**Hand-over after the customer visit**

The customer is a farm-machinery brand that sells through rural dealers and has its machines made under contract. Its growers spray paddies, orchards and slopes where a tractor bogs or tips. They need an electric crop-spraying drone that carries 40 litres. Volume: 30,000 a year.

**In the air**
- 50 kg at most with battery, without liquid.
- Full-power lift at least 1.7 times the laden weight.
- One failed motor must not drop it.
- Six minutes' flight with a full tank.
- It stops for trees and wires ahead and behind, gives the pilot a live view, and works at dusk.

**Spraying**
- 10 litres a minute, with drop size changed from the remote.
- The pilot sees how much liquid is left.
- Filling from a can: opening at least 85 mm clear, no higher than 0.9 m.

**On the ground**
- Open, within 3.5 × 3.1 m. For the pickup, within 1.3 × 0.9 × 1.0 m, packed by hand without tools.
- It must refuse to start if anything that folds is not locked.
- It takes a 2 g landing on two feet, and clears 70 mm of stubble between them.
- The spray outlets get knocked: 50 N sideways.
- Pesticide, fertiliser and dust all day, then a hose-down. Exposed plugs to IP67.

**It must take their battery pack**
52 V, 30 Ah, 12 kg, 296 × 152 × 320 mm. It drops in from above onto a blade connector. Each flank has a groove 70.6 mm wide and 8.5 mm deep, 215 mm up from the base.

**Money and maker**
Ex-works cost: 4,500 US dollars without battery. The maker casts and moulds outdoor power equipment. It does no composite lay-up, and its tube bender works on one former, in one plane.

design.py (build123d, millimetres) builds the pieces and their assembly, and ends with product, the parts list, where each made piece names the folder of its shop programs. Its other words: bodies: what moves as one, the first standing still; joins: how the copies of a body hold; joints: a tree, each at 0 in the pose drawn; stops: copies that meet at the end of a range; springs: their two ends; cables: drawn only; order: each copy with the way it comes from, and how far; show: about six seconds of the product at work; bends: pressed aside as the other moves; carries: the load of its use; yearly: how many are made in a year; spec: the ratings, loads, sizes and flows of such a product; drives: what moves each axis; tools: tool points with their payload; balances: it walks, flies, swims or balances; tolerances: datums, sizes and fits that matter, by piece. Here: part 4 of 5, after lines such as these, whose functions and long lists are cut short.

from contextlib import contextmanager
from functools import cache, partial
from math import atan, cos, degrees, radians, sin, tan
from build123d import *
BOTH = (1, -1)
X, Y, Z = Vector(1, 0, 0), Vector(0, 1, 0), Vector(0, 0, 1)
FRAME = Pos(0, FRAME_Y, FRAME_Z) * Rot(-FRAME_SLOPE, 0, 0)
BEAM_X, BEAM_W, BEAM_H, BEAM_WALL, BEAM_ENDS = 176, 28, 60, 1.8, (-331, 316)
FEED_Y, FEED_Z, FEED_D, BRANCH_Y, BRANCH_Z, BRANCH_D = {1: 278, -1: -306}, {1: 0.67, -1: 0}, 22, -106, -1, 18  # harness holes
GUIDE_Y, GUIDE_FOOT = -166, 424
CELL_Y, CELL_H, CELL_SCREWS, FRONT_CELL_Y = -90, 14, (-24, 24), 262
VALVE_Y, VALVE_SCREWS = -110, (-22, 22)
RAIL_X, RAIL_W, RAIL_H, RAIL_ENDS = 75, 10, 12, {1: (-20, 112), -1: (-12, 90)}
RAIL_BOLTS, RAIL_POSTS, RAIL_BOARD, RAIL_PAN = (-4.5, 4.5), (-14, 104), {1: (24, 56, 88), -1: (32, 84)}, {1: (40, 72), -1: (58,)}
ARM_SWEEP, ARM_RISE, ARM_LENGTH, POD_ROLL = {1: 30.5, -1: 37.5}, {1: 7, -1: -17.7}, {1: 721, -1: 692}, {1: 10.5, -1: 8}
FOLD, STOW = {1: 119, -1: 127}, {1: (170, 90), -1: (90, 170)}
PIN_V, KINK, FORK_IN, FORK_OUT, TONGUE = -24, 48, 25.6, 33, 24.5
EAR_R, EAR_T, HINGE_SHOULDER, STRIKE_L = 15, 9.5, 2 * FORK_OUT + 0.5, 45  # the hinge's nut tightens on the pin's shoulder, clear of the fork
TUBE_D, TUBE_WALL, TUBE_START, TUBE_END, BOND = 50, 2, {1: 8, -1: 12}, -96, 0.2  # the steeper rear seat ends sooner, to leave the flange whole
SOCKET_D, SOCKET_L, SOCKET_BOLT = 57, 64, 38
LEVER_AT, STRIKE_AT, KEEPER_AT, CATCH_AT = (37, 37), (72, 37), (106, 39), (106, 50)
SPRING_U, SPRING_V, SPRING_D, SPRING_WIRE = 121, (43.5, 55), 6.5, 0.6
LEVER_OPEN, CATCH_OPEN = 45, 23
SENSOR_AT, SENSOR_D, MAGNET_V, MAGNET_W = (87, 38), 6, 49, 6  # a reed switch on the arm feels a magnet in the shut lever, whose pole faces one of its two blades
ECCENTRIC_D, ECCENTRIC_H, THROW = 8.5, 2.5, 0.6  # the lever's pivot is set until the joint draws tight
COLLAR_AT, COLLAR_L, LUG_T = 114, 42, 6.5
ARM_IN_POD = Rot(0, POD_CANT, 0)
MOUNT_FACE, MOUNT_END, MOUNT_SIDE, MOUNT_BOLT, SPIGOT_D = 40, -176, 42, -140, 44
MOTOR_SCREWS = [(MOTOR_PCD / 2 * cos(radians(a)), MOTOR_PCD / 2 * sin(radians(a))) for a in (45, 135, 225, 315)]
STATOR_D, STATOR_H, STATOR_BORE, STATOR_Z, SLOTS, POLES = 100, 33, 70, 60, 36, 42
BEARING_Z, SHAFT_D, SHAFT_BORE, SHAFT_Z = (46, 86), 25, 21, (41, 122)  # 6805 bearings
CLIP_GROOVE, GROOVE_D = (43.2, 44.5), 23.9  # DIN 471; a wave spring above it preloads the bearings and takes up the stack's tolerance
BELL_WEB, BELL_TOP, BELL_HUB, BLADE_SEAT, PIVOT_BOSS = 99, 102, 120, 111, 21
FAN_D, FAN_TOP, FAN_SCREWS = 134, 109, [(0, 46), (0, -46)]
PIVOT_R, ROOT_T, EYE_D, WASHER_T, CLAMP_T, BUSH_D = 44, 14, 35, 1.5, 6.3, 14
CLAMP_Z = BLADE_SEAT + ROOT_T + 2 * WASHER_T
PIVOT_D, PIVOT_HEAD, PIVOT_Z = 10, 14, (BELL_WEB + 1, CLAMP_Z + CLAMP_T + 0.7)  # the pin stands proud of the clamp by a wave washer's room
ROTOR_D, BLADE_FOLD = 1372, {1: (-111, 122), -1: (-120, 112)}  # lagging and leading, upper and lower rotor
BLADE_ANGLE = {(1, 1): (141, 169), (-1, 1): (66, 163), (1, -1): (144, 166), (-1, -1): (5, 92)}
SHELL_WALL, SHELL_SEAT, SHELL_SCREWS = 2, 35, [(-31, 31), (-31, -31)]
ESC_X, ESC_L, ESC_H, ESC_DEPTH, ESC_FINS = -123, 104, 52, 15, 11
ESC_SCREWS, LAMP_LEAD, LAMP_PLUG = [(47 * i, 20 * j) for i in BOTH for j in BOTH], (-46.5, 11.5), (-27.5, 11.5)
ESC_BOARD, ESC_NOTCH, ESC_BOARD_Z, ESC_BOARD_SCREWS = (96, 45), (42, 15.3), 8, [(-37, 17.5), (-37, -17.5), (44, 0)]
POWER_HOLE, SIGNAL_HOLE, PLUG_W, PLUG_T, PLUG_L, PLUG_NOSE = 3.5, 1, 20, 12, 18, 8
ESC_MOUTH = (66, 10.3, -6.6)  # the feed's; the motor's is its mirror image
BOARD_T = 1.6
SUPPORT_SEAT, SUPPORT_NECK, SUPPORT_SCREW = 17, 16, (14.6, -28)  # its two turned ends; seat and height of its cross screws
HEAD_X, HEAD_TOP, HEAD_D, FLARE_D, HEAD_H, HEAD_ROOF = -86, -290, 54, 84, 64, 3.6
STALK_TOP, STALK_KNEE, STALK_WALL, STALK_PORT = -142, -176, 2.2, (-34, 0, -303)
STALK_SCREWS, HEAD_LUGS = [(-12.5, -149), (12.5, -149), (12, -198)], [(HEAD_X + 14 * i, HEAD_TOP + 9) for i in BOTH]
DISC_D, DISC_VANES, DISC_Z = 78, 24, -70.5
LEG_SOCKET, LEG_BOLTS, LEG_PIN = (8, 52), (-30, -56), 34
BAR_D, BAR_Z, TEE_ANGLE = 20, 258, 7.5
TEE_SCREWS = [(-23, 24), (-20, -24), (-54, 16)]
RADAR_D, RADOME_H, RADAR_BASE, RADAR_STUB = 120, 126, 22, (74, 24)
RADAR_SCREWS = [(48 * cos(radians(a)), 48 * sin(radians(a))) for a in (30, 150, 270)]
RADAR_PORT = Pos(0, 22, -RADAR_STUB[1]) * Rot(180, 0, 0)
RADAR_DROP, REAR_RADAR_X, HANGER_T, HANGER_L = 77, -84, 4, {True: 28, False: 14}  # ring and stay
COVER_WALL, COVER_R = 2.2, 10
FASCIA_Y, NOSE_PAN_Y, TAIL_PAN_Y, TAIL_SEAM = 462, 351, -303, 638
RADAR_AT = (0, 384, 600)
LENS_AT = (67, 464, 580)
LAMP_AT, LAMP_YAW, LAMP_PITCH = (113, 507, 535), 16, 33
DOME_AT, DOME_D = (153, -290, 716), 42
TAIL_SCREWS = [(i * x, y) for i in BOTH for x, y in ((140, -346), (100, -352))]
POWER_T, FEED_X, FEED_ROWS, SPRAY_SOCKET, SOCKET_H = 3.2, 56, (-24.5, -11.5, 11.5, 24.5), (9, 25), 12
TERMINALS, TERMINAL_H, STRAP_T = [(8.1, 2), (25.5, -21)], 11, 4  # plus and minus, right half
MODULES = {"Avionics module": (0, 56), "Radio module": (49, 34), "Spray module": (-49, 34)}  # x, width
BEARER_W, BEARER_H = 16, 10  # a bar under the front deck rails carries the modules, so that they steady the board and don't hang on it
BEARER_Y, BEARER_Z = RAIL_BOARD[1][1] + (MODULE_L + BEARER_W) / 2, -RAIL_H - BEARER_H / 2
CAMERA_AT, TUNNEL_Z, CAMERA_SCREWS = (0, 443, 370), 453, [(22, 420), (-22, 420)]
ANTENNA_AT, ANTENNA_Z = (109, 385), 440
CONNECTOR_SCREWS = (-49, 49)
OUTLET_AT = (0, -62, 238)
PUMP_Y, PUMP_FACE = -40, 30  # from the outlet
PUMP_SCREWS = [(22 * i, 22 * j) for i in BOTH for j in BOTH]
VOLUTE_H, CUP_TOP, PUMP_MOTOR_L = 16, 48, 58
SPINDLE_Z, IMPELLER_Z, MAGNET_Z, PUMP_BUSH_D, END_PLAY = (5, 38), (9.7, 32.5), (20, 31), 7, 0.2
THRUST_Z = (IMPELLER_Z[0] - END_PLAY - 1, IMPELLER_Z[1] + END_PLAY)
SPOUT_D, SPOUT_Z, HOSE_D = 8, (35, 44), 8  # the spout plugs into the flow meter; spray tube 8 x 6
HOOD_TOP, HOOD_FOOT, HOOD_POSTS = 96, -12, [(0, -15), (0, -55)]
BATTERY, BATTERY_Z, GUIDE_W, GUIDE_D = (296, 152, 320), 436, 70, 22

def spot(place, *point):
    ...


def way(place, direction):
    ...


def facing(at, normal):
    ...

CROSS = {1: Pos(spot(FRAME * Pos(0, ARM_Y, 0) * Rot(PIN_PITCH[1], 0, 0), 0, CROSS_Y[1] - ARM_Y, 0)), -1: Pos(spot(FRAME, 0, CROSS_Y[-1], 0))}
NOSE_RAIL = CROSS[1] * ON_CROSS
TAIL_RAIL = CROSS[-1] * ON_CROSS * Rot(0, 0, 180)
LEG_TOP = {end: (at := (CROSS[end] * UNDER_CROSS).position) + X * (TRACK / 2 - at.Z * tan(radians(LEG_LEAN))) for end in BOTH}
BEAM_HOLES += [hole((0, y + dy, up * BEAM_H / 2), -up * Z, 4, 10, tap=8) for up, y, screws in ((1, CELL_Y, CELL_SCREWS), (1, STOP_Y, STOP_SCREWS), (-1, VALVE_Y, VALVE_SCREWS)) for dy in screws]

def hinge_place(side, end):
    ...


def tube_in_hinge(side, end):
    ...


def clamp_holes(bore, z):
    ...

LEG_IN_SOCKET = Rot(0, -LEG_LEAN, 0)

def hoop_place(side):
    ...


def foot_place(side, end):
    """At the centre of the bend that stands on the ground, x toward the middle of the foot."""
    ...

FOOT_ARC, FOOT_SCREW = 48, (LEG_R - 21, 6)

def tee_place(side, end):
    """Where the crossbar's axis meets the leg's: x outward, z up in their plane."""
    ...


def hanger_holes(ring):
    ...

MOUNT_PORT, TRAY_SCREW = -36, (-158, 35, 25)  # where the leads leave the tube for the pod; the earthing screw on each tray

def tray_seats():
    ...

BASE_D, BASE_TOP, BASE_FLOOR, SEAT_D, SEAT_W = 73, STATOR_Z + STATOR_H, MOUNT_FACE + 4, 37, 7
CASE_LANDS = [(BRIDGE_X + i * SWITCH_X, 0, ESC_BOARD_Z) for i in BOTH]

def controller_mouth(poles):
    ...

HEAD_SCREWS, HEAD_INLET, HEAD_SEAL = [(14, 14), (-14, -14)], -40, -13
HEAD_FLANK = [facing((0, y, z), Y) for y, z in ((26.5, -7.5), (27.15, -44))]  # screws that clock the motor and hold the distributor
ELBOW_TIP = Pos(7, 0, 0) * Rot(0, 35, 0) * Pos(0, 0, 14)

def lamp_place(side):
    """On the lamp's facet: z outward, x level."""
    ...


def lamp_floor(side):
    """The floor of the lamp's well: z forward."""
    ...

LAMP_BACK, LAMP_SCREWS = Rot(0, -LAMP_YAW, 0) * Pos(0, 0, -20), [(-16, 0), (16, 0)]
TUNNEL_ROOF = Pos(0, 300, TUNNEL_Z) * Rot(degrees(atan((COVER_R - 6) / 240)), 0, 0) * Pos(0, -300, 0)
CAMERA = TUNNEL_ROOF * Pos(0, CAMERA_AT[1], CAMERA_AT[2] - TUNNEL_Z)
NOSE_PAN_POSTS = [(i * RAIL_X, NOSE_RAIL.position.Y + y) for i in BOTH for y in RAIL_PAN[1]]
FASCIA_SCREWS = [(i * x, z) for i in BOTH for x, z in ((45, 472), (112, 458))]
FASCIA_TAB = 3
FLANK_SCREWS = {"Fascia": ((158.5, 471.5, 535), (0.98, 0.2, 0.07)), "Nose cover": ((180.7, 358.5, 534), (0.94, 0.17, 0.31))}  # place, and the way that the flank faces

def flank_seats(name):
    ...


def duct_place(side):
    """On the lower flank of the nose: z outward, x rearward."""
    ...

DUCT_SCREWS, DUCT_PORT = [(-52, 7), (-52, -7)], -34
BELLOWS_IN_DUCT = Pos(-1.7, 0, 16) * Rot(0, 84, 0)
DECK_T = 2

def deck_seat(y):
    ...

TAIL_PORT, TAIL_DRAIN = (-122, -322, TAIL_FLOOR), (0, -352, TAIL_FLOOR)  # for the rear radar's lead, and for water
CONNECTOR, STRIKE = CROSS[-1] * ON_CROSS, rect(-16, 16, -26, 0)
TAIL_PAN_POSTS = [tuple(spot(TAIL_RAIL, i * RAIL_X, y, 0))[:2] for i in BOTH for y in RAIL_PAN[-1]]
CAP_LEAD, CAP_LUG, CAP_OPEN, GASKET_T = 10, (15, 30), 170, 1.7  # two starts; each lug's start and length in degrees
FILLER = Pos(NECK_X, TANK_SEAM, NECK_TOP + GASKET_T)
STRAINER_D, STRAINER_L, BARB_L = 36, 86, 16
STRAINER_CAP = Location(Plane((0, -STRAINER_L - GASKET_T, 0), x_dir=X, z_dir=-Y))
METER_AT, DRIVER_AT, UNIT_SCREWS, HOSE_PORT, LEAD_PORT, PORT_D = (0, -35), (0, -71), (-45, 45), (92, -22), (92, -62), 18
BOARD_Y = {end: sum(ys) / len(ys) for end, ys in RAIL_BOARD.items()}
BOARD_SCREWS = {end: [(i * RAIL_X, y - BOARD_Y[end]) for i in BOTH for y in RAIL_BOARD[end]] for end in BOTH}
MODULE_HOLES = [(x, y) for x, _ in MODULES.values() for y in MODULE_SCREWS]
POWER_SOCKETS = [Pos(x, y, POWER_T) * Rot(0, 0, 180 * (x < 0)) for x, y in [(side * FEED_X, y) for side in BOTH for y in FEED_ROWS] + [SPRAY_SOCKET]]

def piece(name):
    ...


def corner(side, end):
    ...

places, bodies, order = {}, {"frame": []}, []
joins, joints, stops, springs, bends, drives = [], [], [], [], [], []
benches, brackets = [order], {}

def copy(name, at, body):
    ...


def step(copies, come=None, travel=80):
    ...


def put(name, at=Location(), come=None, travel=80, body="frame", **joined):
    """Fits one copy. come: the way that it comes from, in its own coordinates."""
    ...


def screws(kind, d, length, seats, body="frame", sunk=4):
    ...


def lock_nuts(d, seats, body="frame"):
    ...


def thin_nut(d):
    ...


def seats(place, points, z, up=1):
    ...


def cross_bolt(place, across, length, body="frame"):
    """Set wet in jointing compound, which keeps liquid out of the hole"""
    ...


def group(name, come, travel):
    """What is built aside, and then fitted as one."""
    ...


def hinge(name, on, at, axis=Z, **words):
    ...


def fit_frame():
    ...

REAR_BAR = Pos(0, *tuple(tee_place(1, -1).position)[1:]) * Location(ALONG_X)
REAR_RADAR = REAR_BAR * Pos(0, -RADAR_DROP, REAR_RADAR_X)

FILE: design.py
def fit_landing_gear():
    for side in BOTH:
        sockets = [Pos(side * LEG_TOP[end].X, LEG_TOP[end].Y, LEG_TOP[end].Z) * Rot(0, 0, 90 - 90 * side) for end in BOTH]
        for at in sockets:
            put("Leg socket", at, -Z)
            screws("Cap", 6, 14, seats(at, [(x, 0) for x in LEG_BOLTS], -6, -1))
        hoop = put("Landing hoop", hoop_place(side), -Y)
        for at, end in zip(sockets, BOTH):
            cross_bolt(at * LEG_IN_SOCKET * facing((0, 0, -LEG_PIN), side * end * Y), 34.9, 45)
            halves = [foot_place(side, end) * Rot(turn, 0, 0) for turn in (0, 180)]
            for half in halves:
                put("Foot half", half, Z, 30, clamp=hoop)
            for half in halves:
                screws("Tapping", 2.9, 13, seats(half, [FOOT_SCREW], LUG_T))
    for end in BOTH:
        with group("front crossbar" if end > 0 else "rear crossbar", end * Y, 150):
            bar = put("Crossbar", Pos(0, *tuple(tee_place(1, end).position)[1:]))
            if end < 0:
                ring, stay = REAR_BAR * Pos(0, 0, REAR_RADAR_X) * Rot(0, 180, 0), REAR_BAR * Pos(0, 0, REAR_RADAR_X + RADAR_BASE + RADOME_H + 1)
                put("Radar ring", ring, Z, 150, clamp=bar)
                radar = put("Radar", REAR_RADAR, Z)
                screws("Button", 4, 12, seats(REAR_RADAR, RADAR_SCREWS, -HANGER_T, -1))
                put("Radar plug", REAR_RADAR * RADAR_PORT, Z, 14, snap=radar)
                put("Rear radome", REAR_RADAR * Pos(0, 0, RADAR_BASE), Z, 130, glue=radar)
                put("Radar stay", stay, Z, 150, clamp=bar)
                for at in (ring, stay):
                    screws("Tapping", 2.9, 13, [at * facing(h["at"], X) for h in hanger_holes(at is ring)[:-1:2]])
        for k, side in enumerate(BOTH, 1):
            at = tee_place(side, end)
            for name, face in (("Tee back", -1), ("Tee half", 1)):
                joins.append([put(name, at, face * Y, 30, clamp=bar), f"Landing hoop-{k}", "clamp"])
            screws("Tapping", 2.9, 13, [at * facing((x, 5, z), Y) for x, z in TEE_SCREWS])


def tube_place(side, end):
    """x along the tube, z upward."""
    return hinge_place(side, end) * tube_in_hinge(side, end) * Rot(90 - 90 * side * end, 0, 0)


def pod_place(side, end):
    return tube_place(side, end) * Pos(ARM_LENGTH[end], 0, 0) * Rot(side * POD_ROLL[end], 0, 0) * ARM_IN_POD.inverse()


def controller_place(side, end, face):
    return pod_place(side, end) * ARM_IN_POD * Location(Plane((ESC_X, face * MOUNT_SIDE, 0), x_dir=X, z_dir=face * Y))


def rotor_name(side, end, up):
    return f"{corner(side, end)} {'upper' if up > 0 else 'lower'} rotor"


def rotor_angle(side, end, up):
    """From the arm's line to the first blade, seen from above."""
    outward = way(pod_place(side, end), X)
    return BLADE_ANGLE[side, end][up < 0] - round(degrees(atan(outward.Y / outward.X)))


def fit_rotor(side, end, up):
    arm, rotor, pod = corner(side, end) + " arm", rotor_name(side, end, up), pod_place(side, end)
    over, hand = Rot(90 - 90 * up, 0, 0), "anticlockwise" if side * end * up > 0 else "clockwise"
    still, at = pod * over, pod * Rot(0, 0, rotor_angle(side, end, up)) * over
    with group(rotor + " motor", way(still, Z), 150):
        base = put("Motor base", still, body=arm)
        inner_rings = []
        for z, come in zip(BEARING_Z, (-Z, Z)):
            rings = [copy("Bearing outer ring", still * Pos(0, 0, z), arm), copy("Bearing inner ring", still * Pos(0, 0, z), rotor)]
            step(rings, way(still, come), 30)
            joins.append([rings[0], base, "press"])
            inner_rings.append(rings[1])
        stator = put("Stator", still * Pos(0, 0, STATOR_Z), Z, body=arm, glue=base)
        screws("Cap", 5, 12, seats(still, MOTOR_SCREWS, BASE_FLOOR), arm, sunk=55)  # tightened through the bell's windows
        with group(rotor + " bell", way(still, Z), 80):
            bell = put("Bell", at, body=rotor)
            for i in BOTH:
                put("Blade pin", at * Pos(i * PIVOT_R, 0, 0), -Z, 50, rotor, press=bell)
            magnets = put("Magnet ring", at, -Z, body=rotor, glue=bell)
            shaft = put("Rotor shaft", at, Z, 90, rotor, press=bell)
        joins.extend([ring, shaft, "glue"] for ring in inner_rings)  # retaining compound, which sets under the spring's preload
        put("Bearing spring", at * Pos(0, 0, CLIP_GROOVE[1]), -Z, 20, rotor)
        put("Circlip", at * Pos(0, 0, CLIP_GROOVE[0] + 0.1), -Z, 20, rotor, snap=shaft)
    put("Fan disc", at, Z, body=rotor)
    screws("Button", 3, 8, seats(at, FAN_SCREWS, FAN_TOP), rotor)
    pivots = [at * Rot(0, 0, turn) * Pos(PIVOT_R, 0, BLADE_SEAT + WASHER_T + ROOT_T / 2) for turn in (0, 180)]
    hinge(rotor, arm, pod)
    drives.append({"joint": rotor, "by": [stator, magnets], "rated": 10, "peak": 15, "speed": 15000})  # 0.2 N m an ampere
    for k, pivot in enumerate(pivots, 1):
        body = f"{rotor} blade {k}"
        put("Blade washer", pivot * Pos(0, 0, -ROOT_T / 2 - WASHER_T), Z, 30, rotor)
        with group(body, way(at, Z), 40):
            core = put("Blade core " + hand, pivot * over, body=body)
            blade = put("Blade " + hand, pivot * over, Z, 30, body, overmould=core)
            put("Blade bush", pivot * Pos(0, 0, -ROOT_T / 2), Z, 20, body, press=core)
        washer = put("Blade washer", pivot * Pos(0, 0, ROOT_T / 2), Z, 30, rotor)
        hinge(body, rotor, pivot * over, range=sorted(side * end * up * a for a in BLADE_FOLD[up]), holds_by=[washer, blade])
    clamp = put("Blade clamp", at * Pos(0, 0, CLAMP_Z), Z, body=rotor)
    for name, z in (("Wave washer M10", CLAMP_Z + CLAMP_T), ("Blade bolt", PIVOT_Z[1])):
        step([copy(name, seat, rotor) for seat in seats(at, [(i * PIVOT_R, 0) for i in BOTH], z)], way(at, Z), 20)
    if up > 0 or end > 0:
        put("Hub cap", at * Pos(0, 0, CLAMP_Z + CLAMP_T), Z, 20, rotor, snap=clamp)


def fit_controller(name, at, arm):
    """Soldered and potted on the bench; on the aircraft it takes four screws and two plugs."""
    with group(name, way(at, Z), 40):
        case = put("Controller case", at, body=arm)
        put("Arm lamp", at * Pos(ESC_SCREWS[2][0], 0, ESC_DEPTH), Z, 30, arm, glue=case)
        for land in CASE_LANDS:
            put("Thermal pad", at * Pos(land), -Z, 30, arm, glue=case)
        with group(name + " board", way(at, -Z), 30):
            board = put("Controller board", at * Pos(0, 0, ESC_BOARD_Z) * Rot(180, 0, 0), body=arm)
            socket = put("Controller socket", at, -Z, 20, arm, solder=board)
        screws("Button", 3, 6, seats(at, ESC_BOARD_SCREWS[:2], ESC_BOARD_Z - BOARD_T, -1), arm)
        screws("Cap", 3, 25, seats(at, ESC_BOARD_SCREWS[2:], ESC_MOUTH[2] - PLUG_T / 2, -1), arm)
        put("Potting", at, body=arm, glue=case)
        benches[-1][-1]["in_place"] = "poured"
    screws("Cap", 3, 22, seats(at, ESC_SCREWS[:2], ESC_DEPTH), arm)
    screws("Cap", 3, 25, seats(at, ESC_SCREWS[2:], ESC_DEPTH + 3), arm)
    for plug, poles in (("Feed plug", 2), ("Motor plug", 3)):
        put(plug, at * controller_mouth(poles), Z, PLUG_NOSE + 4, arm, snap=socket)


def fit_atomizer(side):
    arm, disc, pod = corner(side, -1) + " arm", corner(side, -1) + " atomizer", pod_place(side, -1)
    at = pod * Pos(HEAD_X, 0, HEAD_TOP)
    put("Stalk back", pod, -Y, 40, arm)
    with group(disc, way(pod, Y), 60):
        head = put("Atomizer head", at, body=arm)
        with group(disc + " motor", way(at, -Z), 80):
            motor = [copy("Atomizer motor", at, arm), copy("Atomizer motor shaft", at, disc)]
            step(motor)
            put("Head seal", at * Pos(0, 0, HEAD_SEAL), Z, 20, arm)
        screws("Button", 3, 8, seats(at, HEAD_SCREWS, -HEAD_ROOF / 2), arm)
        inlet = at * Pos(HEAD_D / 2, 0, HEAD_INLET)
        put(thin_nut(8), inlet * Pos(-3.35, 0, 0) * Rot(0, -90, 0), -X, 40, arm)
        put("Hose elbow", inlet, X, 30, arm)
        put("Distributor", at, -Z, 30, arm, glue=head)
        screws("Button", 3, 8, [at * HEAD_FLANK[0]], arm)
        screws("Tapping", 2.9, 6.5, [at * HEAD_FLANK[1]], arm)  # set in the same glue, which seals it
        put("Atomizer disc", at, -Z, 30, disc)
        screws("Button", 3, 8, seats(at, [(0, 0)], DISC_Z, -1), disc)
    put("Stalk half", pod, Y, 40, arm)
    screws("Tapping", 2.9, 13, [pod * facing((x, 4, z), Y) for x, z in STALK_SCREWS + HEAD_LUGS], arm)
    hinge(disc, arm, at)
    drives.append({"joint": disc, "by": motor, "rated": 0.22, "peak": 0.3, "speed": 72000})  # 6 litres a minute take 0.19 N m


def stowed(side, end, headings):
    """Joint values at which the blades of a pod lie side by side, so many degrees from the arm's line toward the latch."""
    values = {}
    for up, heading in zip(BOTH, headings):
        rotor = rotor_name(side, end, up)
        values |= {rotor: (side * end * heading - 90 - rotor_angle(side, end, up)) % 360, rotor + " blade 1": 90, rotor + " blade 2": -90}
    return values


def unlatched(side, end):
    return {corner(side, end) + " catch": CATCH_OPEN, corner(side, end) + " lever": LEVER_OPEN}


def fit_arm(side, end):
    arm, lever, catch = (f"{corner(side, end)} {word}" for word in ("arm", "lever", "catch"))
    root, along, pod, top = hinge_place(side, end), tube_place(side, end), pod_place(side, end), side * end
    with group(arm, way(root, X), 120):
        socket = put(f"Root socket {corner(side, end)}", root, body=arm)
        for up in BOTH:
            put("Hinge bush", root * facing((0, PIN_V, up * TONGUE), -up * Z), -Z, 20, arm, press=socket)
        strike = put("Strike pin", root * Pos(*STRIKE_AT, -STRIKE_L / 2), Z, 60, arm, press=socket)
        put("Lock sensor", root * Pos(*SENSOR_AT, -11), Z, 40, arm, glue=socket)
        tube = put(f"Arm tube {corner(side, end)}", along, X, body=arm, glue=socket)
        cross_bolt(along * Pos(SOCKET_BOLT, 0, 0), SOCKET_D, 65, arm)
        at = along * Rot(180 + 40 * top, 0, 0) * Location(Plane((COLLAR_AT, 0, 0), x_dir=top * Y, z_dir=top * X))
        put("Tube collar", at, top * Z, 600, arm, clamp=tube)
        screws("Tapping", 2.9, 13, [at * facing(clamp_holes(TUBE_D, 0)[0]["at"], X)], arm)
        mount = put("Motor mount", pod, way(ARM_IN_POD, X), 100, arm, glue=tube)
        cross_bolt(pod * ARM_IN_POD * Pos(MOUNT_BOLT, 0, 0), 56, 65, arm)
        for at in tray_seats():
            screws("Button", 3, 6, [pod * at], arm)
        put("Hose bush", pod * ARM_IN_POD * facing((MOUNT_PORT, 0, 0), X), Z, 12, arm, glue=mount)
        if end < 0:
            put("Support tube", pod, -Z, 40, arm, press=mount)
            for face in BOTH:
                screws("Cap", 4, 8, [pod * facing((0, face * SUPPORT_SCREW[0], SUPPORT_SCREW[1]), face * Y)], arm)
        for up in BOTH:
            fit_rotor(side, end, up)
        for face, name in zip(BOTH, ("Pod shell left", "Pod shell right")):
            fit_controller(f"{arm} controller {name[10:]}", controller_place(side, end, face), arm)
            put(name, pod, face * Y, body=arm)
            screws("Button", 3, 8, [pod * facing((x, face * (SHELL_SEAT + 2), z), face * Y) for x, z in SHELL_SCREWS], arm)
        if end < 0:
            fit_atomizer(side)
    put("Hinge pin", root * facing((0, PIN_V, top * FORK_OUT), top * Z), Z)
    lock_nuts(8, seats(root, [(0, PIN_V)], top * (FORK_OUT - HINGE_SHOULDER), -top))
    with group(lever, way(root, Y), 40):
        handle = put("Latch lever", root, body=lever)
        put("Lock magnet", root * facing((SENSOR_AT[0], MAGNET_V, MAGNET_W), Y), -Z, 30, lever, glue=handle)
        spring = put("Catch spring", root * facing((SPRING_U, SPRING_V[0], 0), Y), -Z, 30, lever)
        hook = put("Latch catch", root, -Y, 40, catch)
        put("Catch pin", root * Pos(*CATCH_AT, -16), Z, 40, lever, press=handle)
    for turn in (0, 180):
        put("Latch eccentric", root * Pos(*LEVER_AT) * Rot(0, turn, 0) * Pos(0, 0, FORK_OUT), Z, 20)
    put("Lever pin", root * facing((*LEVER_AT, top * (FORK_OUT + ECCENTRIC_H)), top * Z), Z)
    lock_nuts(5, seats(root, [LEVER_AT], -top * (FORK_OUT + ECCENTRIC_H), -top))
    keeper = put("Keeper pin", root * Pos(*KEEPER_AT, -11), Z, 50, arm, press=socket)
    # With the blades stowed, the front arms fold back and up; the rear arms then pass under them
    first = stowed(side, 1, STOW[1]) | stowed(side, -1, STOW[-1]) | unlatched(side, 1)
    if end < 0:
        first |= {corner(side, 1) + " arm": FOLD[1]} | unlatched(side, -1)
    hinge(arm, "frame", root * Pos(0, PIN_V, 0), -Z, range=[0, FOLD[end]], after=first, holds_by=[handle, strike])  # folded, the cradle's rubber lips hold it instead
    hinge(lever, "frame", root * Pos(*LEVER_AT), range=[0, LEVER_OPEN], after={catch: CATCH_OPEN}, holds_by=[hook, keeper])
    hinge(catch, lever, root * Pos(*CATCH_AT), range=[0, CATCH_OPEN])
    springs.append({"copy": spring, "from": [lever, spot(root, SPRING_U, SPRING_V[1], 0)], "to": [catch, spot(root, SPRING_U, SPRING_V[0], 0)]})
    word, k = "Front" if end > 0 else "Rear", BOTH.index(side) + 1
    stops.append({"joint": catch, "at": 0, "between": [hook, handle]})
    stops.extend([{"joint": arm, "at": 0, "between": [socket, brackets[side, end]]}, {"joint": arm, "at": FOLD[end], "between": [tube, f"{word} arm cradle-{k}"]}])


NOSE_BOARD, TAIL_BOARD = NOSE_RAIL * Pos(0, BOARD_Y[1], RAIL_H), TAIL_RAIL * Pos(0, BOARD_Y[-1], 0) * Rot(0, 180, 0)


def fit_nose():
    bearer = NOSE_RAIL * Pos(0, BEARER_Y, -BEARER_H / 2)
    put("Module bearer", bearer, -Z, 30)
    screws("Cap", 4, 20, seats(bearer, [(i * RAIL_X, 0) for i in BOTH], -BEARER_H / 2, -1))
    with group("avionics", Z, 80):
        put("Signal board", NOSE_BOARD)
        for name, (x, _) in MODULES.items():
            put(name, NOSE_BOARD * Pos(x, 0, 0), -Z, 40)
        screws("Button", 3, 8, seats(NOSE_BOARD, MODULE_HOLES, BOARD_T))
    screws("Cap", 4, 25, [bearer * facing((x, BEARER_W / 2, 0), Y) for x, _ in MODULES.values()])
    screws("Button", 3, 8, seats(NOSE_BOARD, BOARD_SCREWS[1], BOARD_T))
    with group("chin", Y, 200):
        put("Nose pan")
        put("Fascia", come=Y)
        screws("Tapping", 2.9, 13, [facing((x, FASCIA_Y - 2.1 - FASCIA_TAB, z), -Y) for x, z in FASCIA_SCREWS])
        for side in BOTH:
            at = lamp_place(side) * Rot(0, 0, 90 - 90 * side)
            lamp = [copy("Lamp unit", at, "frame"), *[copy("Lamp lens", at * Pos(i * LAMP_PITCH / 2, 0, 0), "frame") for i in BOTH]]
            step(lamp, Y, 50)
            screws("Button", 3, 8, seats(lamp_floor(side), LAMP_SCREWS, -2, -1))
            at = duct_place(side)
            with group(corner(side, 1) + " duct", way(at, Z), 40):
                duct = put("Cable duct", at)
                put("Bellows", at * BELLOWS_IN_DUCT, X, 40, snap=duct)
            screws("Tapping", 2.9, 9.5, seats(at, DUCT_SCREWS, -COVER_WALL, -1))
            at = Pos(side * ANTENNA_AT[0], ANTENNA_AT[1], ANTENNA_Z)
            put("Radio antenna", at, -Z, 40)
            put(thin_nut(6), at, Z, 20)
        with group("camera", -Z, 80):
            put("Camera bracket", TUNNEL_ROOF)
            gimbal = [copy("Camera yoke", CAMERA, "frame"), copy("Pilot camera", CAMERA, "camera tilt")]
            step(gimbal, -Z, 40)
            screws("Button", 3, 8, seats(TUNNEL_ROOF, [(16 * i, CAMERA_AT[1]) for i in BOTH], -52))
        screws("Tapping", 4.2, 13, seats(TUNNEL_ROOF, CAMERA_SCREWS, COVER_WALL))
    benches[-1][-1] = {"put": ["@chin"], "path": [-(BEARER_H + 5) * Z, 200 * Y]}  # its posts pass under the bearer
    screws("Button", 4, 10, seats(Location(), NOSE_PAN_POSTS, NOSE_RAIL.position.Z - 3, -1), sunk=110)
    put("Nose cover", come=Z)
    for name in FLANK_SCREWS:
        for at in flank_seats(name):
            screws("Tapping", 2.9, 9.5, [at])
    with group("radar deck", Z, 80):
        deck = put("Radar deck")
        radar = put("Radar", Pos(RADAR_AT), Z)
        screws("Button", 4, 10, seats(Pos(RADAR_AT), RADAR_SCREWS, -DECK_T, -1))
        put("Radar plug", Pos(RADAR_AT) * RADAR_PORT, Z, 14, snap=radar)
        put("Radome", Pos(RADAR_AT) * Pos(0, 0, RADAR_BASE), Z, 130, glue=radar)
        for side in BOTH:
            at = Pos(side * LENS_AT[0], *LENS_AT[1:]) * Rot(-90, 0, 0)
            put(thin_nut(8), at * Pos(0, 0, -DECK_T - 4.2), Y, 40)
            put("Stereo eye", at, Z, 30)
    for y in RAIL_POSTS:
        y += NOSE_RAIL.position.Y
        screws("Cap", 4, 65 if y < RADAR_AT[1] else 55, seats(Location(), [(i * RAIL_X, y) for i in BOTH], deck_seat(y)))
    hinge("camera tilt", "frame", CAMERA, -X, range=[0, 90])
    drives.append({"joint": "camera tilt", "by": gimbal, "rated": 0.1, "peak": 0.2, "speed": 120})


def fit_tail():
    put("Battery connector", CONNECTOR, Z)
    screws("Button", 4, 12, seats(CONNECTOR, [(x, 0) for x in CONNECTOR_SCREWS], 5))
    with group("power board", -Y, 90):
        board = put("Power board", TAIL_BOARD)
        sockets = [put("Feed socket", TAIL_BOARD * at, Z, 20, solder=board) for at in POWER_SOCKETS]
        terminals = [TAIL_BOARD * Pos(side * x, y, 0) * Rot(0, 180, 0) for x, y in TERMINALS for side in BOTH]
        for at in terminals:
            put("Battery terminal", at, Z, 20, solder=board)
    screws("Button", 3, 10, seats(TAIL_BOARD, BOARD_SCREWS[-1], POWER_T))
    for at in terminals:
        put("Battery lug", at * Pos(0, 0, TERMINAL_H), Z, 15)
    screws("Button", 8, 12, [at * Pos(0, 0, TERMINAL_H + STRAP_T) for at in terminals])  # coated with sealant once tight
    for at, socket in zip(POWER_SOCKETS, sockets):
        put("Feed elbow", TAIL_BOARD * at * Pos(0, 0, SOCKET_H), Z, PLUG_NOSE + 2, snap=socket)
    put("Tail gasket", CROSS[-1], -Y, 100, glue="Rear cross member-1")
    pan = copy("Tail pan", Location(), "frame")
    benches[-1].append({"put": [pan], "path": [-30 * Z, -90 * Y]})
    put("Tail grommet", Pos(TAIL_PORT), -Z, 20, snap=pan)
    screws("Button", 4, 10, seats(Location(), TAIL_PAN_POSTS, TAIL_RAIL.position.Z - 3, -1), sunk=60)
    with group("tail cover", Z, 80):
        cover = put("Tail cover")
        for side in BOTH:
            put("Satellite antenna", Pos(side * DOME_AT[0], DOME_AT[1], DOME_AT[2] - COVER_WALL), -Z, 100, glue=cover)
    screws("Tapping", 4.2, 13, seats(Location(), TAIL_SCREWS, TAIL_SEAM - 3, -1), sunk=60)


OUTLET = Pos(OUTLET_AT)


def pump_place(side):
    return OUTLET * Location(Plane((side * PUMP_FACE, PUMP_Y, 0), x_dir=side * Y, z_dir=side * X))


def fit_pump(side):
    pump, at = ("right" if side > 0 else "left") + " pump", pump_place(side)
    with group(pump + " volute", side * X, 40):
        put("Volute", at)
        put("Port seal", at * Pos(0, 0, 0.8), -Z, 20)
        put("Cup seal", at * Pos(0, 0, VOLUTE_H - 0.6), Z, 20)
    with group(pump + " cup", side * X, 40):
        cup = put("Pump cup", at)
        put("Spindle", at * Pos(0, 0, SPINDLE_Z[0]), -Z, 40, press=cup)
        put("Thrust washer", at * Pos(0, 0, THRUST_Z[1]), -Z, 40)
        with group(pump + " impeller", -side * X, 40):
            magnet = put("Impeller magnet", at, body=pump)
            impeller = put("Impeller", at, -Z, 30, pump, overmould=magnet)
            put("Impeller bush", at * Pos(0, 0, IMPELLER_Z[0] - 0.1), Z, 30, pump, press=impeller)
        put("Thrust washer", at * Pos(0, 0, THRUST_Z[0]), -Z, 20)
    with group(pump + " drive", side * X, 50):
        motor = [copy("Pump motor", at * Pos(0, 0, CUP_TOP), "frame"), copy("Pump motor shaft", at * Pos(0, 0, CUP_TOP), pump)]
        step(motor)
        put("Drive magnet", at, -Z, 30, pump, press=motor[1])
    screws("Cap", 4, 65, seats(at, PUMP_SCREWS, CUP_TOP + 4))
    for pair in (PUMP_SCREWS[::2], PUMP_SCREWS[1::2]):
        step([copy("Washer M4", seat, "frame") for seat in seats(at, pair, -4.02, -1)], way(at, -Z), 12)
        lock_nuts(4, seats(at, pair, -4.82, -1))
    hinge(pump, "frame", at * Pos(0, 0, CUP_TOP))  # shaft and impeller, coupled by the magnets through the cup, turn as one body
    drives.append({"joint": pump, "by": motor, "rated": 0.1, "peak": 0.2, "speed": 54000})


def fit_cap(name, gasket, at):
    seal, cap = put(gasket, at * Pos(0, 0, -GASKET_T), Z, 20), copy(name, at, name.lower())
    benches[-1].append({"put": [cap], "path": [way(at, Z) * rise for rise in (CAP_LEAD * CAP_OPEN / 360, 20)], "lead": CAP_LEAD, "at": at.position})
    hinge(name.lower(), "frame", at, type="screw", pitch=CAP_LEAD, range=[0, CAP_OPEN], comes_out=True, holds_by=[seal, cap])
    return cap


def hood_socket(side):
    return OUTLET * Pos(side * LEAD_PORT[0], LEAD_PORT[1], HOOD_TOP)


def fit_tank():
    """It lifts out once the hood's two plugs are pulled and the two tubes are released at the valves."""
    with group("spray tank", Z, 480):
        tank = put("Tank")
        put("Manifold", OUTLET, -Y, weld=tank)  # hot-plate weld
        put("Strainer", OUTLET * facing((0, -3, 0), -Y), Z, 100)
        fit_cap("Strainer cap", "Strainer gasket", OUTLET * STRAINER_CAP)
        for side in BOTH:
            fit_pump(side)
        with group("pump hood", Z, 70):
            hood = put("Pump hood", OUTLET)
            for name, at in (("Flow meter", METER_AT), ("Spray driver", DRIVER_AT)):
                put(name, OUTLET * Pos(*at, HOOD_TOP - 2), -Z)
                screws("Button", 3, 8, seats(OUTLET, [(x, at[1]) for x in UNIT_SCREWS], HOOD_TOP))
            for side in BOTH:
                put("Spout seal", pump_place(side) * facing((0, SPOUT_Z[0] + 4.5, 10), Y), -Z, 20)
            sockets = [put("Hood socket", hood_socket(side), Z, 30, snap=hood) for side in BOTH]
        screws("Tapping", 4.2, 13, seats(OUTLET, HOOD_POSTS, 35))
        put("Vent", FILLER, Z, 20, "filler cap", snap=fit_cap("Filler cap", "Cap gasket", FILLER))
    joins.extend([tank, cell, "rests"] for cell in ("Side load cell-1", "Side load cell-2", "Front load cell-1"))
    for side, socket in zip(BOTH, sockets):
        put("Hood plug", hood_socket(side) * Pos(0, 0, 6), Z, 14, snap=socket)
    battery = put("Battery", Pos(0, GUIDE_Y, BATTERY_Z), Z, 300)
    joins.extend([battery, guide, "rests"] for guide in ("Battery guide-1", "Battery guide-2"))  # the pack's own latch also hooks the connector's strike


fit_frame()
fit_landing_gear()
for end in BOTH:
    for side in BOTH:
        fit_arm(side, end)
fit_nose()
fit_tail()
fit_tank()


# ---- Harness ----

# Where the leads meet the boards; those in pairs are given for the right side
POWER_PLUGS = {"right trunk": (-11, 24), "radar": (8, -25), "bus": (8, -14), "data": (-42, 0)}
SIGNAL_PLUGS = {"trunk": (62, -8), "bus": (81, -16), "lamp": (81, 16), "eye": (62, 16), "coax": (62, -30), "branch": (20, 28), "radar": (-44, -2)}
RED, JACKET, HOSE = "#c0281e plastic", "black rubber", "#dfe3e6 plastic"
BEND = 3.2  # least radius, in diameters
cables = []


def via(place, *points, side=1, body="frame"):
    return [(body, spot(place, side * x, y, z)) for x, y, z in points]


def cable(d, corners, finish=JACKET):
    """A lead along straight runs, with a bend at each corner."""
    runs = [b - a for (_, a), (_, b) in zip(corners, corners[1:])]
    through = [[*corners[0], runs[0].normalized()]]
    for (body, at), before, after in zip(corners[1:], runs, runs[1:]):
        reach = max(BEND * d * tan(radians(before.get_angle(after)) / 2), d / 2)
        through += [[body, at + run.normalized() * (i * reach), run.normalized()] for i, run in ((-1, before), (1, after))]
    cables.append({"d": d, "finish": finish, "through": through + [[*corners[-1], runs[-1].normalized()]]})


def along_arm(side, end, at_root, at_mount, swing=17.5):
    """Through the tube, beside its two cross bolts: across and up at each. At the root, across counts toward the latch."""
    arm, (across, up) = corner(side, end) + " arm", at_root
    slack = [(SOCKET_L + 38 * k, swing * (-1) ** k) for k in range(1, 12)]  # waves that pay out as the arm folds
    root = via(tube_place(side, end), *[(x, across * side * end, up + wave) for x, wave in ((-4, 0), (SOCKET_L, 0), *slack)], body=arm)
    return root + via(pod_place(side, end) * ARM_IN_POD, (MOUNT_BOLT, *at_mount), body=arm)

def wire_arm(side, end):
    """The leads share a braided sleeve through beam, hinge and tube, and are tied to the mount's bush. Their contacts click into the plugs once they are threaded"""
    arm, pod = corner(side, end) + " arm", pod_place(side, end)
    in_mount, in_beam, in_tail = partial(via, pod * ARM_IN_POD, body=arm), partial(via, FRAME, side=side), partial(via, TAIL_BOARD, side=side)
    lane, elbow, port = {1: 173.5, -1: 179.5}[end], POWER_T + 1.5 * SOCKET_H, MOUNT_PORT - 6
    back, out, beside = ESC_X + ESC_MOUTH[0] + PLUG_L, MOUNT_SIDE + ESC_MOUTH[2], ESC_MOUTH[1]

    def signal_pins(up, x, y=0):
        return in_mount(*[(u, (out + y) * up, -(beside + 7) * up) for u in (x, back)])

    for up, row in zip(BOTH, FEED_ROWS[1 - end:]):
        z = 3 * up - 2 * (end < 0)
        feed = in_tail((FEED_X + PLUG_W / 2, row, elbow), (RAIL_X + 3, row, elbow), (104, 0.5 * row + 0.5, elbow - z))
        feed += in_beam((min(lane, BEAM_X), -349 + 4 * end, z), (lane, FEED_Y[end], z), (207, FEED_Y[end] + 2, z)) + along_arm(side, end, (7, 3 * up), (8 * up, -1), 16.5)
        cable(5.5, feed + in_mount((12, 8 * up, 0), (20, 50 * up, -beside * up), (-30, out * up, -beside * up), (back, out * up, -beside * up)), RED)
        for k in (-1, 0, 1):
            bend = in_mount((back, out * up, (beside - 6 * k) * up), (6.5 * k - 12, out * up, (beside - 6 * k) * up))
            cable(5.5, bend + via(pod * Rot(0, 0, up * (106 - 9 * k)), (43.5, 0, (STATOR_Z - 3.5) * up), body=arm))
        cable(1.4, via(controller_place(side, end, up), (*LAMP_LEAD, ESC_DEPTH), (*LAMP_LEAD, ESC_BOARD_Z + 2), (*LAMP_PLUG, ESC_BOARD_Z + 2), body=arm))
    if end > 0:
        bus = via(NOSE_BOARD, (*SIGNAL_PLUGS["bus"], BOARD_T), (*SIGNAL_PLUGS["bus"], 26), (118, 10, 22), side=side) + via(duct_place(side), (DUCT_PORT, 0, -18), (DUCT_PORT, 0, 13))
        bus += via(duct_place(side) * BELLOWS_IN_DUCT, (0, 0, 62)) + via(hinge_place(side, end), (18, 12, 0))
    else:
        bus = in_tail((*POWER_PLUGS["bus"], POWER_T), (*POWER_PLUGS["bus"], 36), (110, -14, 36)) + in_beam((lane, -347, 6), (lane, FEED_Y[end], 6), (207, FEED_Y[end] + 2, 6))
    lock = via(hinge_place(side, end), (SENSOR_AT[0] - SENSOR_D / 2, SENSOR_AT[1], 0), (76, 31.5, 0), (45, 31.5, 0), (32, 24, 0), (32, 12, 0), body=arm)
    cable(3, bus + along_arm(side, end, (11, 6), (11, 6), 14) + in_mount((port, 7, 8), (-12, 7, 8)) + signal_pins(1, -12, -2))
    cable(2, lock + along_arm(side, end, (12, 0), (-12, 6), 0) + in_mount((port, -7, 8), (-12, -7, 8)) + signal_pins(-1, -12, -2))
    cable(2.5, signal_pins(1, -24, 2)[::-1] + in_mount((-24, -22, -17)) + signal_pins(-1, -24, 2))


def wire_side(side):
    in_world, in_beam, in_tail, in_nose = (partial(via, place, side=side) for place in (Location(), FRAME, TAIL_BOARD, NOSE_BOARD))

    def plug(name, high):
        return in_nose((*SIGNAL_PLUGS[name], high), (*SIGNAL_PLUGS[name], BOARD_T))

    trunk = POWER_PLUGS["right trunk" if side > 0 else "radar"]
    cable(4.5, in_tail((*trunk, POWER_T), (*trunk, 37), (RAIL_X, 12 * side, 38), (110, 4, 36)) + in_beam((167.5, -353, 1), (167.5, 327, 1), (130, 340, 8)) + in_nose((112, -8, 24)) + plug("trunk", 26))
    cable(2.5, in_world((*DOME_AT[:2], DOME_AT[2] - 26.2), (*DOME_AT[:2], 672), (160, -325, 650)) + in_beam((167.5, -356, 8), (167.5, 322, 8), (135, 326, 12)) + in_nose((120, -30, 16)) + plug("coax", 14))
    cable(2.5, in_world((LENS_AT[0], LENS_AT[1] - 8, LENS_AT[2]), (LENS_AT[0] - 6, LENS_AT[1] - 23, LENS_AT[2] - 1), (LENS_AT[0] - 6, LENS_AT[1] - 23, 557)) + plug("eye", 32))
    cable(3, via(lamp_floor(side), (0, 0, 0), (0, 0, -30)) + plug("lamp", 30))
    antenna = in_world((*ANTENNA_AT, ANTENNA_Z + 4), (*ANTENNA_AT, 490))
    cable(2, antenna + via(NOSE_BOARD, *[(MODULES["Radio module"][0] + 3 * side, 0, z) for z in (-52, -28)]))


def from_hood(side, x, y):
    return via(hood_socket(side), (x, y, 6 + PLUG_L), (x, y, 44), side=side)


def plumb_side(side):
    """Each tube is pushed home in its fittings, and ends here at their mouths"""
    arm = corner(side, -1) + " arm"
    in_hood, in_beam, in_pod = partial(via, OUTLET, side=side), partial(via, FRAME, side=side), partial(via, pod_place(side, -1), body=arm)
    elbow = pod_place(side, -1) * Pos(HEAD_X + HEAD_D / 2, 0, HEAD_TOP + HEAD_INLET) * ELBOW_TIP
    cable(HOSE_D, in_hood((66, METER_AT[1], 70), (94, -26, 70), (92, -22, 135)) + in_beam((BEAM_X, VALVE_Y, -135), (BEAM_X, VALVE_Y, -94)), HOSE)
    hose = in_beam((BEAM_X, VALVE_Y - 32, -70), (BEAM_X, -170, -70), (206, -198, -42), (206, -228, 0), (208, -283, 0)) + along_arm(side, -1, (-8, 0), (-8 * side, 12))
    cable(HOSE_D, hose + in_pod((-90, 0, 16), (-40, 0, 7), (2, 0, 4), (2, 0, -186), (STALK_PORT[0] + 1, 0, STALK_PORT[2])) + via(elbow, (0, 0, 0), body=arm), HOSE)
    cable(6, in_hood((58, DRIVER_AT[1], 64), (*LEAD_PORT, 64), (*LEAD_PORT, HOOD_TOP - 7)))
    lead = from_hood(side, 4, 0) + in_beam((184, -118, -135), (206, -200, -51), (206, -231, -7), (208, -283, -7)) + along_arm(side, -1, (-7, -7), (-6 * side, 4), 14)
    cable(3.5, lead + in_pod((-90, 0, 5), (-4.3, 0, -6), (-4.3, 0, -186), (HEAD_X, 0, -268), (HEAD_X, 0, HEAD_TOP - HEAD_ROOF)))
    cable(3, from_hood(side, 0, -5) + in_beam((152, -110, -140), (153, VALVE_Y, -48), (BEAM_X - 12, VALVE_Y, -48)))
    cable(2.5, from_hood(side, -4, -2) + in_beam((154, -116, -146), (153, -120, -20), (153, CELL_Y - 24, 34), (BEAM_X - 11, CELL_Y - 22, 34)))
    cable(3, in_hood((50, DRIVER_AT[1], 54), (50, DRIVER_AT[1], 42), (100, PUMP_Y, 42), (100, PUMP_Y, 26)))


def wire_aircraft():
    for side in BOTH:
        for (x, y), finish in zip(TERMINALS, (RED, JACKET)):
            z = TERMINAL_H + STRAP_T / 2
            cable(STRAP_T, via(CONNECTOR, (x, -10, z), side=side) + via(TAIL_BOARD, (x, y - 9, -z), side=side), finish)
        for end in BOTH:
            wire_arm(side, end)
        wire_side(side)
        plumb_side(side)
    cable(20, via(OUTLET, (0, BARB_L, 0), (0, 40, 0), (0, 112, -32)), HOSE)  # sucks from the tank's lowest place
    x, y = POWER_PLUGS["data"]
    cable(2.5, via(TAIL_BOARD, (x, y, POWER_T), (x, y, 30), (x, -34.2, 24)) + via(CONNECTOR, (-38, -24, 26), (-36, -9.5, 26)))
    (x, y), z = SPRAY_SOCKET, POWER_T + 1.5 * SOCKET_H
    spray = via(TAIL_BOARD, (x + PLUG_W / 2, y, z), (x + 16, y, z), (x + 32, y, 33), (RAIL_X + 3, 20, 33), (110, 6, 33))
    spray += via(FRAME, (167.5, -353, -5), (167.5, -280, -5), (172, BRANCH_Y - 5, BRANCH_Z - 1), (152.6, BRANCH_Y + 6.5, BRANCH_Z), (153, -86, -64), (150, -102, -145))
    cable(4.5, spray + from_hood(1, -1, 4)[::-1])
    # The rear radar's lead runs down the left leg in a conduit
    (x, y), tee = POWER_PLUGS["radar"], tee_place(-1, -1) * Rot(0, -TEE_ANGLE, 0)
    conduit = via(tee, (-17, -12, 250), (-19, -18, -28))
    cable(4, via(TAIL_BOARD, (x, y, POWER_T), (x, y + 5, 34), (-90, -19, 32)) + via(Pos(TAIL_PORT), (0, 0, 17), (0, 0, -24)) + via(tee, (-17, -12, 265)) + conduit[:1])
    cable(9, conduit)
    cable(4, conduit[1:] + via(tee, (-19, -18, -36)) + via(REAR_RADAR * RADAR_PORT, (0, 0, 62), (0, 0, PLUG_L)))
    cable(3, via(OUTLET, (20, DRIVER_AT[1] + 8, 80), (20, METER_AT[1] - 13, 80)))
    x, y = SIGNAL_PLUGS["branch"]
    cable(3, via(NOSE_BOARD, (x, y, BOARD_T), (x, y, 27)) + via(TUNNEL_ROOF, (8, 440, 108), (8, 440, 55), (0, 430, 20), (0, 430, -54)))
    cable(2.5, via(NOSE_BOARD, (-x, y, BOARD_T), (-x, y, 28)) + via(NOSE_RAIL, (-10, 4, 32), (-10, 4, 7)))
    x, y = SIGNAL_PLUGS["radar"]
    cable(3, via(NOSE_BOARD, (x, y, BOARD_T), (x, y, 30), (-20, 20, 30), (-20, 20, 6)) + via(Pos(RADAR_AT) * RADAR_PORT, (0, 0, PLUG_L + 10), (0, 0, PLUG_L)))


# Rails
#   52 V (58.8 V charged): battery, through its own soft-start switch, fuse and protection and the blade connector, on two 16 x 4 copper straps
#     and 350 A terminals a pole to the power board. 240 A in a laden hover, 400 A at rated torque, 635 A at the peak.
#     The battery's button opens this rail and so cuts every drive. Its gauge reports on the bus, by the two data blades and the data lead.
#   52 V auxiliary: power board, fused at 5 A, through the right trunk to the signal board.
#   52 V spray: power board, fused at 20 A, through a flat lead (2 x 2.5 mm2 and a bus pair) and the right hood plug to the spray driver.
#   Eight 100 V converters of 1 A on the signal board. 12 V: two, joined by diodes, for avionics and radio, 0.7 A; one for spray module and pilot camera, 0.7 A;
#     one for each spotlight, 0.8 A. 15 V: one for each radar, 0.8 A. 5 V: stereo eyes and front load cell, 0.4 A.
# Loads
#   Eight rotor motors, 50 A rated and 77 A peak: each has an 80 A fuse, a flat twin 6 mm2 feed with a sealed 90 A plug at each end, a potted controller
#     with a six-transistor bridge, three shunts and a thermistor, and three 6 mm2 phase leads on a plug. They commutate without sensors and have no brakes.
#     A bus lead to each arm brings commands, and a link takes them to the second feed plug. Each board makes its own 12 V, 0.5 A, for gate drivers and arm lamp.
#   Four lock sensors: a lead to the feed plug of the arm's lower rotor. No rotor starts until all four report their latch shut.
#   Two pumps, 2.3 A; two atomizers, 5.8 A; two valves, 0.12 A: spray driver, one lead each. It also reads the flow meter and the side load cells.
#     The leads that leave the tank pass through the two hood plugs.
#   Camera servo, spotlights, front radar, stereo eyes, front load cell, satellite antennas: a plug each on the signal board, of one size for each voltage.
#   Rear radar: left trunk. Rear bus leads: right trunk. The power board passes both on.
wire_aircraft()

if __name__ == "__main__":
    assembly = Compound(children=[
        *[at * piece("Side beam") for at in places["Side beam"]],  # Side beam
        *[at * piece("Front cross member") for at in places["Front cross member"]],  # Front cross member
        *[at * piece("Front deck rail") for at in places["Front deck rail"]],  # Front deck rail
        *[at * piece("Front arm cradle") for at in places["Front arm cradle"]],  # Front arm cradle
        *[at * piece("Hinge bracket front") for at in places["Hinge bracket front"]],  # Hinge bracket front
        *[at * piece("Root socket front right") for at in places["Root socket front right"]],  # Root socket front right
        *[at * piece("Arm tube front right") for at in places["Arm tube front right"]],  # Arm tube front right
        *[at * piece("Root socket front left") for at in places["Root socket front left"]],  # Root socket front left
        *[at * piece("Arm tube front left") for at in places["Arm tube front left"]],  # Arm tube front left
        *[at * piece("Rear cross member") for at in places["Rear cross member"]],  # Rear cross member
        *[at * piece("Rear deck rail") for at in places["Rear deck rail"]],  # Rear deck rail
        *[at * piece("Rear arm cradle") for at in places["Rear arm cradle"]],  # Rear arm cradle
        *[at * piece("Hinge bracket rear right") for at in places["Hinge bracket rear right"]],  # Hinge bracket rear right
        *[at * piece("Root socket rear right") for at in places["Root socket rear right"]],  # Root socket rear right
        *[at * piece("Arm tube rear right") for at in places["Arm tube rear right"]],  # Arm tube rear right
        *[at * piece("Hinge bracket rear left") for at in places["Hinge bracket rear left"]],  # Hinge bracket rear left
        *[at * piece("Root socket rear left") for at in places["Root socket rear left"]],  # Root socket rear left
        *[at * piece("Arm tube rear left") for at in places["Arm tube rear left"]],  # Arm tube rear left
        *[at * piece("Beam spacer") for at in places["Beam spacer"]],  # Beam spacer
        *[at * piece("Dowel sleeve") for at in places["Dowel sleeve"]],  # Dowel sleeve
        *[at * piece("Rivet nut") for at in places["Rivet nut"]],  # Rivet nut
        *[at * piece("Cradle lip") for at in places["Cradle lip"]],  # Cradle lip
        *[at * piece("Grommet") for at in places["Grommet"]],  # Grommet
        *[at * piece("Hose bush") for at in places["Hose bush"]],  # Hose bush
        *[at * piece("Harness bush") for at in places["Harness bush"]],  # Harness bush
        *[at * piece("Tank stop") for at in places["Tank stop"]],  # Tank stop
        *[at * piece("Battery guide") for at in places["Battery guide"]],  # Battery guide
        *[at * piece("Side load cell") for at in places["Side load cell"]],  # Side load cell
        *[at * piece("Front load cell") for at in places["Front load cell"]],  # Front load cell
        *[at * piece("Leg socket") for at in places["Leg socket"]],  # Leg socket
        *[at * piece("Landing hoop") for at in places["Landing hoop"]],  # Landing hoop
        *[at * piece("Crossbar") for at in places["Crossbar"]],  # Crossbar
        *[at * piece("Tee half") for at in places["Tee half"]],  # Tee half
        *[at * piece("Tee back") for at in places["Tee back"]],  # Tee back
        *[at * piece("Foot half") for at in places["Foot half"]],  # Foot half
        *[at * piece("Radar ring") for at in places["Radar ring"]],  # Radar ring
        *[at * piece("Radar stay") for at in places["Radar stay"]],  # Radar stay
        *[at * piece("Radome") for at in places["Radome"]],  # Radome
        *[at * piece("Rear radome") for at in places["Rear radome"]],  # Rear radome
        *[at * piece("Radar") for at in places["Radar"]],  # Radar
        *[at * piece("Radar plug") for at in places["Radar plug"]],  # Radar plug
        *[at * piece("Hinge pin") for at in places["Hinge pin"]],  # Hinge pin
        *[at * piece("Lever pin") for at in places["Lever pin"]],  # Lever pin
        *[at * piece("Latch eccentric") for at in places["Latch eccentric"]],  # Latch eccentric
        *[at * piece("Hinge bush") for at in places["Hinge bush"]],  # Hinge bush
        *[at * piece("Strike pin") for at in places["Strike pin"]],  # Strike pin
        *[at * piece("Keeper pin") for at in places["Keeper pin"]],  # Keeper pin
        *[at * piece("Catch pin") for at in places["Catch pin"]],  # Catch pin
        *[at * piece("Lock sensor") for at in places["Lock sensor"]],  # Lock sensor
        *[at * piece("Lock magnet") for at in places["Lock magnet"]],  # Lock magnet
        *[at * piece("Latch lever") for at in places["Latch lever"]],  # Latch lever
        *[at * piece("Latch catch") for at in places["Latch catch"]],  # Latch catch
        *[at * piece("Catch spring") for at in places["Catch spring"]],  # Catch spring
        *[at * piece("Tube collar") for at in places["Tube collar"]],  # Tube collar
        *[at * piece("Motor mount") for at in places["Motor mount"]],  # Motor mount
        *[at * piece("Motor base") for at in places["Motor base"]],  # Motor base
        *[at * piece("Bell") for at in places["Bell"]],  # Bell
        *[at * piece("Rotor shaft") for at in places["Rotor shaft"]],  # Rotor shaft
        *[at * piece("Stator") for at in places["Stator"]],  # Stator
        *[at * piece("Magnet ring") for at in places["Magnet ring"]],  # Magnet ring
        *[at * piece("Bearing outer ring") for at in places["Bearing outer ring"]],  # Bearing outer ring
        *[at * piece("Bearing inner ring") for at in places["Bearing inner ring"]],  # Bearing inner ring
        *[at * piece("Bearing spring") for at in places["Bearing spring"]],  # Bearing spring
        *[at * piece("Circlip") for at in places["Circlip"]],  # Circlip
        *[at * piece("Fan disc") for at in places["Fan disc"]],  # Fan disc
        *[at * piece("Blade clamp") for at in places["Blade clamp"]],  # Blade clamp
        *[at * piece("Hub cap") for at in places["Hub cap"]],  # Hub cap
        *[at * piece("Blade anticlockwise") for at in places["Blade anticlockwise"]],  # Blade anticlockwise
        *[at * piece("Blade clockwise") for at in places["Blade clockwise"]],  # Blade clockwise
        *[at * piece("Blade core anticlockwise") for at in places["Blade core anticlockwise"]],  # Blade core anticlockwise
        *[at * piece("Blade core clockwise") for at in places["Blade core clockwise"]],  # Blade core clockwise
        *[at * piece("Blade bush") for at in places["Blade bush"]],  # Blade bush
        *[at * piece("Blade washer") for at in places["Blade washer"]],  # Blade washer
        *[at * piece("Blade pin") for at in places["Blade pin"]],  # Blade pin
        *[at * piece("Blade bolt") for at in places["Blade bolt"]],  # Blade bolt
        *[at * piece("Wave washer M10") for at in places["Wave washer M10"]],  # Wave washer M10
        *[at * piece("Pod shell left") for at in places["Pod shell left"]],  # Pod shell left
        *[at * piece("Pod shell right") for at in places["Pod shell right"]],  # Pod shell right
        *[at * piece("Controller case") for at in places["Controller case"]],  # Controller case
        *[at * piece("Controller board") for at in places["Controller board"]],  # Controller board
        *[at * piece("Thermal pad") for at in places["Thermal pad"]],  # Thermal pad
        *[at * piece("Potting") for at in places["Potting"]],  # Potting
        *[at * piece("Controller socket") for at in places["Controller socket"]],  # Controller socket
        *[at * piece("Feed plug") for at in places["Feed plug"]],  # Feed plug
        *[at * piece("Motor plug") for at in places["Motor plug"]],  # Motor plug
        *[at * piece("Arm lamp") for at in places["Arm lamp"]],  # Arm lamp
        *[at * piece("Support tube") for at in places["Support tube"]],  # Support tube
        *[at * piece("Stalk half") for at in places["Stalk half"]],  # Stalk half
        *[at * piece("Stalk back") for at in places["Stalk back"]],  # Stalk back
        *[at * piece("Atomizer head") for at in places["Atomizer head"]],  # Atomizer head
        *[at * piece("Distributor") for at in places["Distributor"]],  # Distributor
        *[at * piece("Atomizer disc") for at in places["Atomizer disc"]],  # Atomizer disc
        *[at * piece("Atomizer motor") for at in places["Atomizer motor"]],  # Atomizer motor
        *[at * piece("Atomizer motor shaft") for at in places["Atomizer motor shaft"]],  # Atomizer motor shaft
        *[at * piece("Hose elbow") for at in places["Hose elbow"]],  # Hose elbow
        *[at * piece("Nose cover") for at in places["Nose cover"]],  # Nose cover
        *[at * piece("Nose pan") for at in places["Nose pan"]],  # Nose pan
        *[at * piece("Fascia") for at in places["Fascia"]],  # Fascia
        *[at * piece("Radar deck") for at in places["Radar deck"]],  # Radar deck
        *[at * piece("Cable duct") for at in places["Cable duct"]],  # Cable duct
        *[at * piece("Bellows") for at in places["Bellows"]],  # Bellows
        *[at * piece("Camera bracket") for at in places["Camera bracket"]],  # Camera bracket
        *[at * piece("Signal board") for at in places["Signal board"]],  # Signal board
        *[at * piece("Module bearer") for at in places["Module bearer"]],  # Module bearer
        *[at * piece("Avionics module") for at in places["Avionics module"]],  # Avionics module
        *[at * piece("Radio module") for at in places["Radio module"]],  # Radio module
        *[at * piece("Spray module") for at in places["Spray module"]],  # Spray module
        *[at * piece("Lamp unit") for at in places["Lamp unit"]],  # Lamp unit
        *[at * piece("Lamp lens") for at in places["Lamp lens"]],  # Lamp lens
        *[at * piece("Stereo eye") for at in places["Stereo eye"]],  # Stereo eye
        *[at * piece("Camera yoke") for at in places["Camera yoke"]],  # Camera yoke
        *[at * piece("Pilot camera") for at in places["Pilot camera"]],  # Pilot camera
        *[at * piece("Radio antenna") for at in places["Radio antenna"]],  # Radio antenna
        *[at * piece("Tail cover") for at in places["Tail cover"]],  # Tail cover
        *[at * piece("Tail pan") for at in places["Tail pan"]],  # Tail pan
        *[at * piece("Tail gasket") for at in places["Tail gasket"]],  # Tail gasket
        *[at * piece("Tail grommet") for at in places["Tail grommet"]],  # Tail grommet
        *[at * piece("Power board") for at in places["Power board"]],  # Power board
        *[at * piece("Feed socket") for at in places["Feed socket"]],  # Feed socket
        *[at * piece("Feed elbow") for at in places["Feed elbow"]],  # Feed elbow
        *[at * piece("Battery terminal") for at in places["Battery terminal"]],  # Battery terminal
        *[at * piece("Battery lug") for at in places["Battery lug"]],  # Battery lug
        *[at * piece("Satellite antenna") for at in places["Satellite antenna"]],  # Satellite antenna
        *[at * piece("Battery connector") for at in places["Battery connector"]],  # Battery connector
        *[at * piece("Battery") for at in places["Battery"]],  # Battery
        *[at * piece("Tank") for at in places["Tank"]],  # Tank
        *[at * piece("Filler cap") for at in places["Filler cap"]],  # Filler cap
        *[at * piece("Cap gasket") for at in places["Cap gasket"]],  # Cap gasket
        *[at * piece("Vent") for at in places["Vent"]],  # Vent
        *[at * piece("Manifold") for at in places["Manifold"]],  # Manifold
        *[at * piece("Strainer cap") for at in places["Strainer cap"]],  # Strainer cap
        *[at * piece("Strainer") for at in places["Strainer"]],  # Strainer
        *[at * piece("Strainer gasket") for at in places["Strainer gasket"]],  # Strainer gasket
        *[at * piece("Volute") for at in places["Volute"]],  # Volute
        *[at * piece("Pump cup") for at in places["Pump cup"]],  # Pump cup
        *[at * piece("Impeller") for at in places["Impeller"]],  # Impeller
        *[at * piece("Spindle") for at in places["Spindle"]],  # Spindle
        *[at * piece("Impeller bush") for at in places["Impeller bush"]],  # Impeller bush
        *[at * piece("Impeller magnet") for at in places["Impeller magnet"]],  # Impeller magnet
        *[at * piece("Thrust washer") for at in places["Thrust washer"]],  # Thrust washer
        *[at * piece("Drive magnet") for at in places["Drive magnet"]],  # Drive magnet
        *[at * piece("Pump motor") for at in places["Pump motor"]],  # Pump motor
        *[at * piece("Pump motor shaft") for at in places["Pump motor shaft"]],  # Pump motor shaft
        *[at * piece("Port seal") for at in places["Port seal"]],  # Port seal
        *[at * piece("Cup seal") for at in places["Cup seal"]],  # Cup seal
        *[at * piece("Spout seal") for at in places["Spout seal"]],  # Spout seal
        *[at * piece("Head seal") for at in places["Head seal"]],  # Head seal
        *[at * piece("Washer M4") for at in places["Washer M4"]],  # Washer M4
        *[at * piece("Pump hood") for at in places["Pump hood"]],  # Pump hood
        *[at * piece("Flow meter") for at in places["Flow meter"]],  # Flow meter
        *[at * piece("Spray driver") for at in places["Spray driver"]],  # Spray driver
        *[at * piece("Hood socket") for at in places["Hood socket"]],  # Hood socket
        *[at * piece("Hood plug") for at in places["Hood plug"]],  # Hood plug
        *[at * piece("Spray valve") for at in places["Spray valve"]],  # Spray valve
        *[at * piece("Cap screw M6x50") for at in places["Cap screw M6x50"]],  # Cap screw M6x50
        *[at * piece("Cap screw M6x45") for at in places["Cap screw M6x45"]],  # Cap screw M6x45
        *[at * piece("Lock nut M6") for at in places["Lock nut M6"]],  # Lock nut M6
        *[at * piece("Button screw M4x12") for at in places["Button screw M4x12"]],  # Button screw M4x12
        *[at * piece("Cap screw M6x35") for at in places["Cap screw M6x35"]],  # Cap screw M6x35

        *[at * piece("Button screw M4x16") for at in places["Button screw M4x16"]],  # Button screw M4x16
        *[at * piece("Button screw M4x10") for at in places["Button screw M4x10"]],  # Button screw M4x10
        *[at * piece("Cap screw M4x20") for at in places["Cap screw M4x20"]],  # Cap screw M4x20
        *[at * piece("Cap screw M4x25") for at in places["Cap screw M4x25"]],  # Cap screw M4x25
        *[at * piece("Cap screw M6x14") for at in places["Cap screw M6x14"]],  # Cap screw M6x14
        *[at * piece("Cap screw M5x45") for at in places["Cap screw M5x45"]],  # Cap screw M5x45
        *[at * piece("Lock nut M5") for at in places["Lock nut M5"]],  # Lock nut M5
        *[at * piece("Tapping screw 2.9x13") for at in places["Tapping screw 2.9x13"]],  # Tapping screw 2.9x13
        *[at * piece("Cap screw M5x65") for at in places["Cap screw M5x65"]],  # Cap screw M5x65
        *[at * piece("Button screw M3x6") for at in places["Button screw M3x6"]],  # Button screw M3x6
        *[at * piece("Cap screw M5x12") for at in places["Cap screw M5x12"]],  # Cap screw M5x12
        *[at * piece("Button screw M3x8") for at in places["Button screw M3x8"]],  # Button screw M3x8
        *[at * piece("Cap screw M3x25") for at in places["Cap screw M3x25"]],  # Cap screw M3x25
        *[at * piece("Cap screw M3x22") for at in places["Cap screw M3x22"]],  # Cap screw M3x22
        *[at * piece("Lock nut M8") for at in places["Lock nut M8"]],  # Lock nut M8
        *[at * piece("Cap screw M4x8") for at in places["Cap screw M4x8"]],  # Cap screw M4x8
        *[at * piece("Thin nut M8") for at in places["Thin nut M8"]],  # Thin nut M8
        *[at * piece("Tapping screw 2.9x6.5") for at in places["Tapping screw 2.9x6.5"]],  # Tapping screw 2.9x6.5
        *[at * piece("Tapping screw 2.9x9.5") for at in places["Tapping screw 2.9x9.5"]],  # Tapping screw 2.9x9.5
        *[at * piece("Thin nut M6") for at in places["Thin nut M6"]],  # Thin nut M6
        *[at * piece("Tapping screw 4.2x13") for at in places["Tapping screw 4.2x13"]],  # Tapping screw 4.2x13
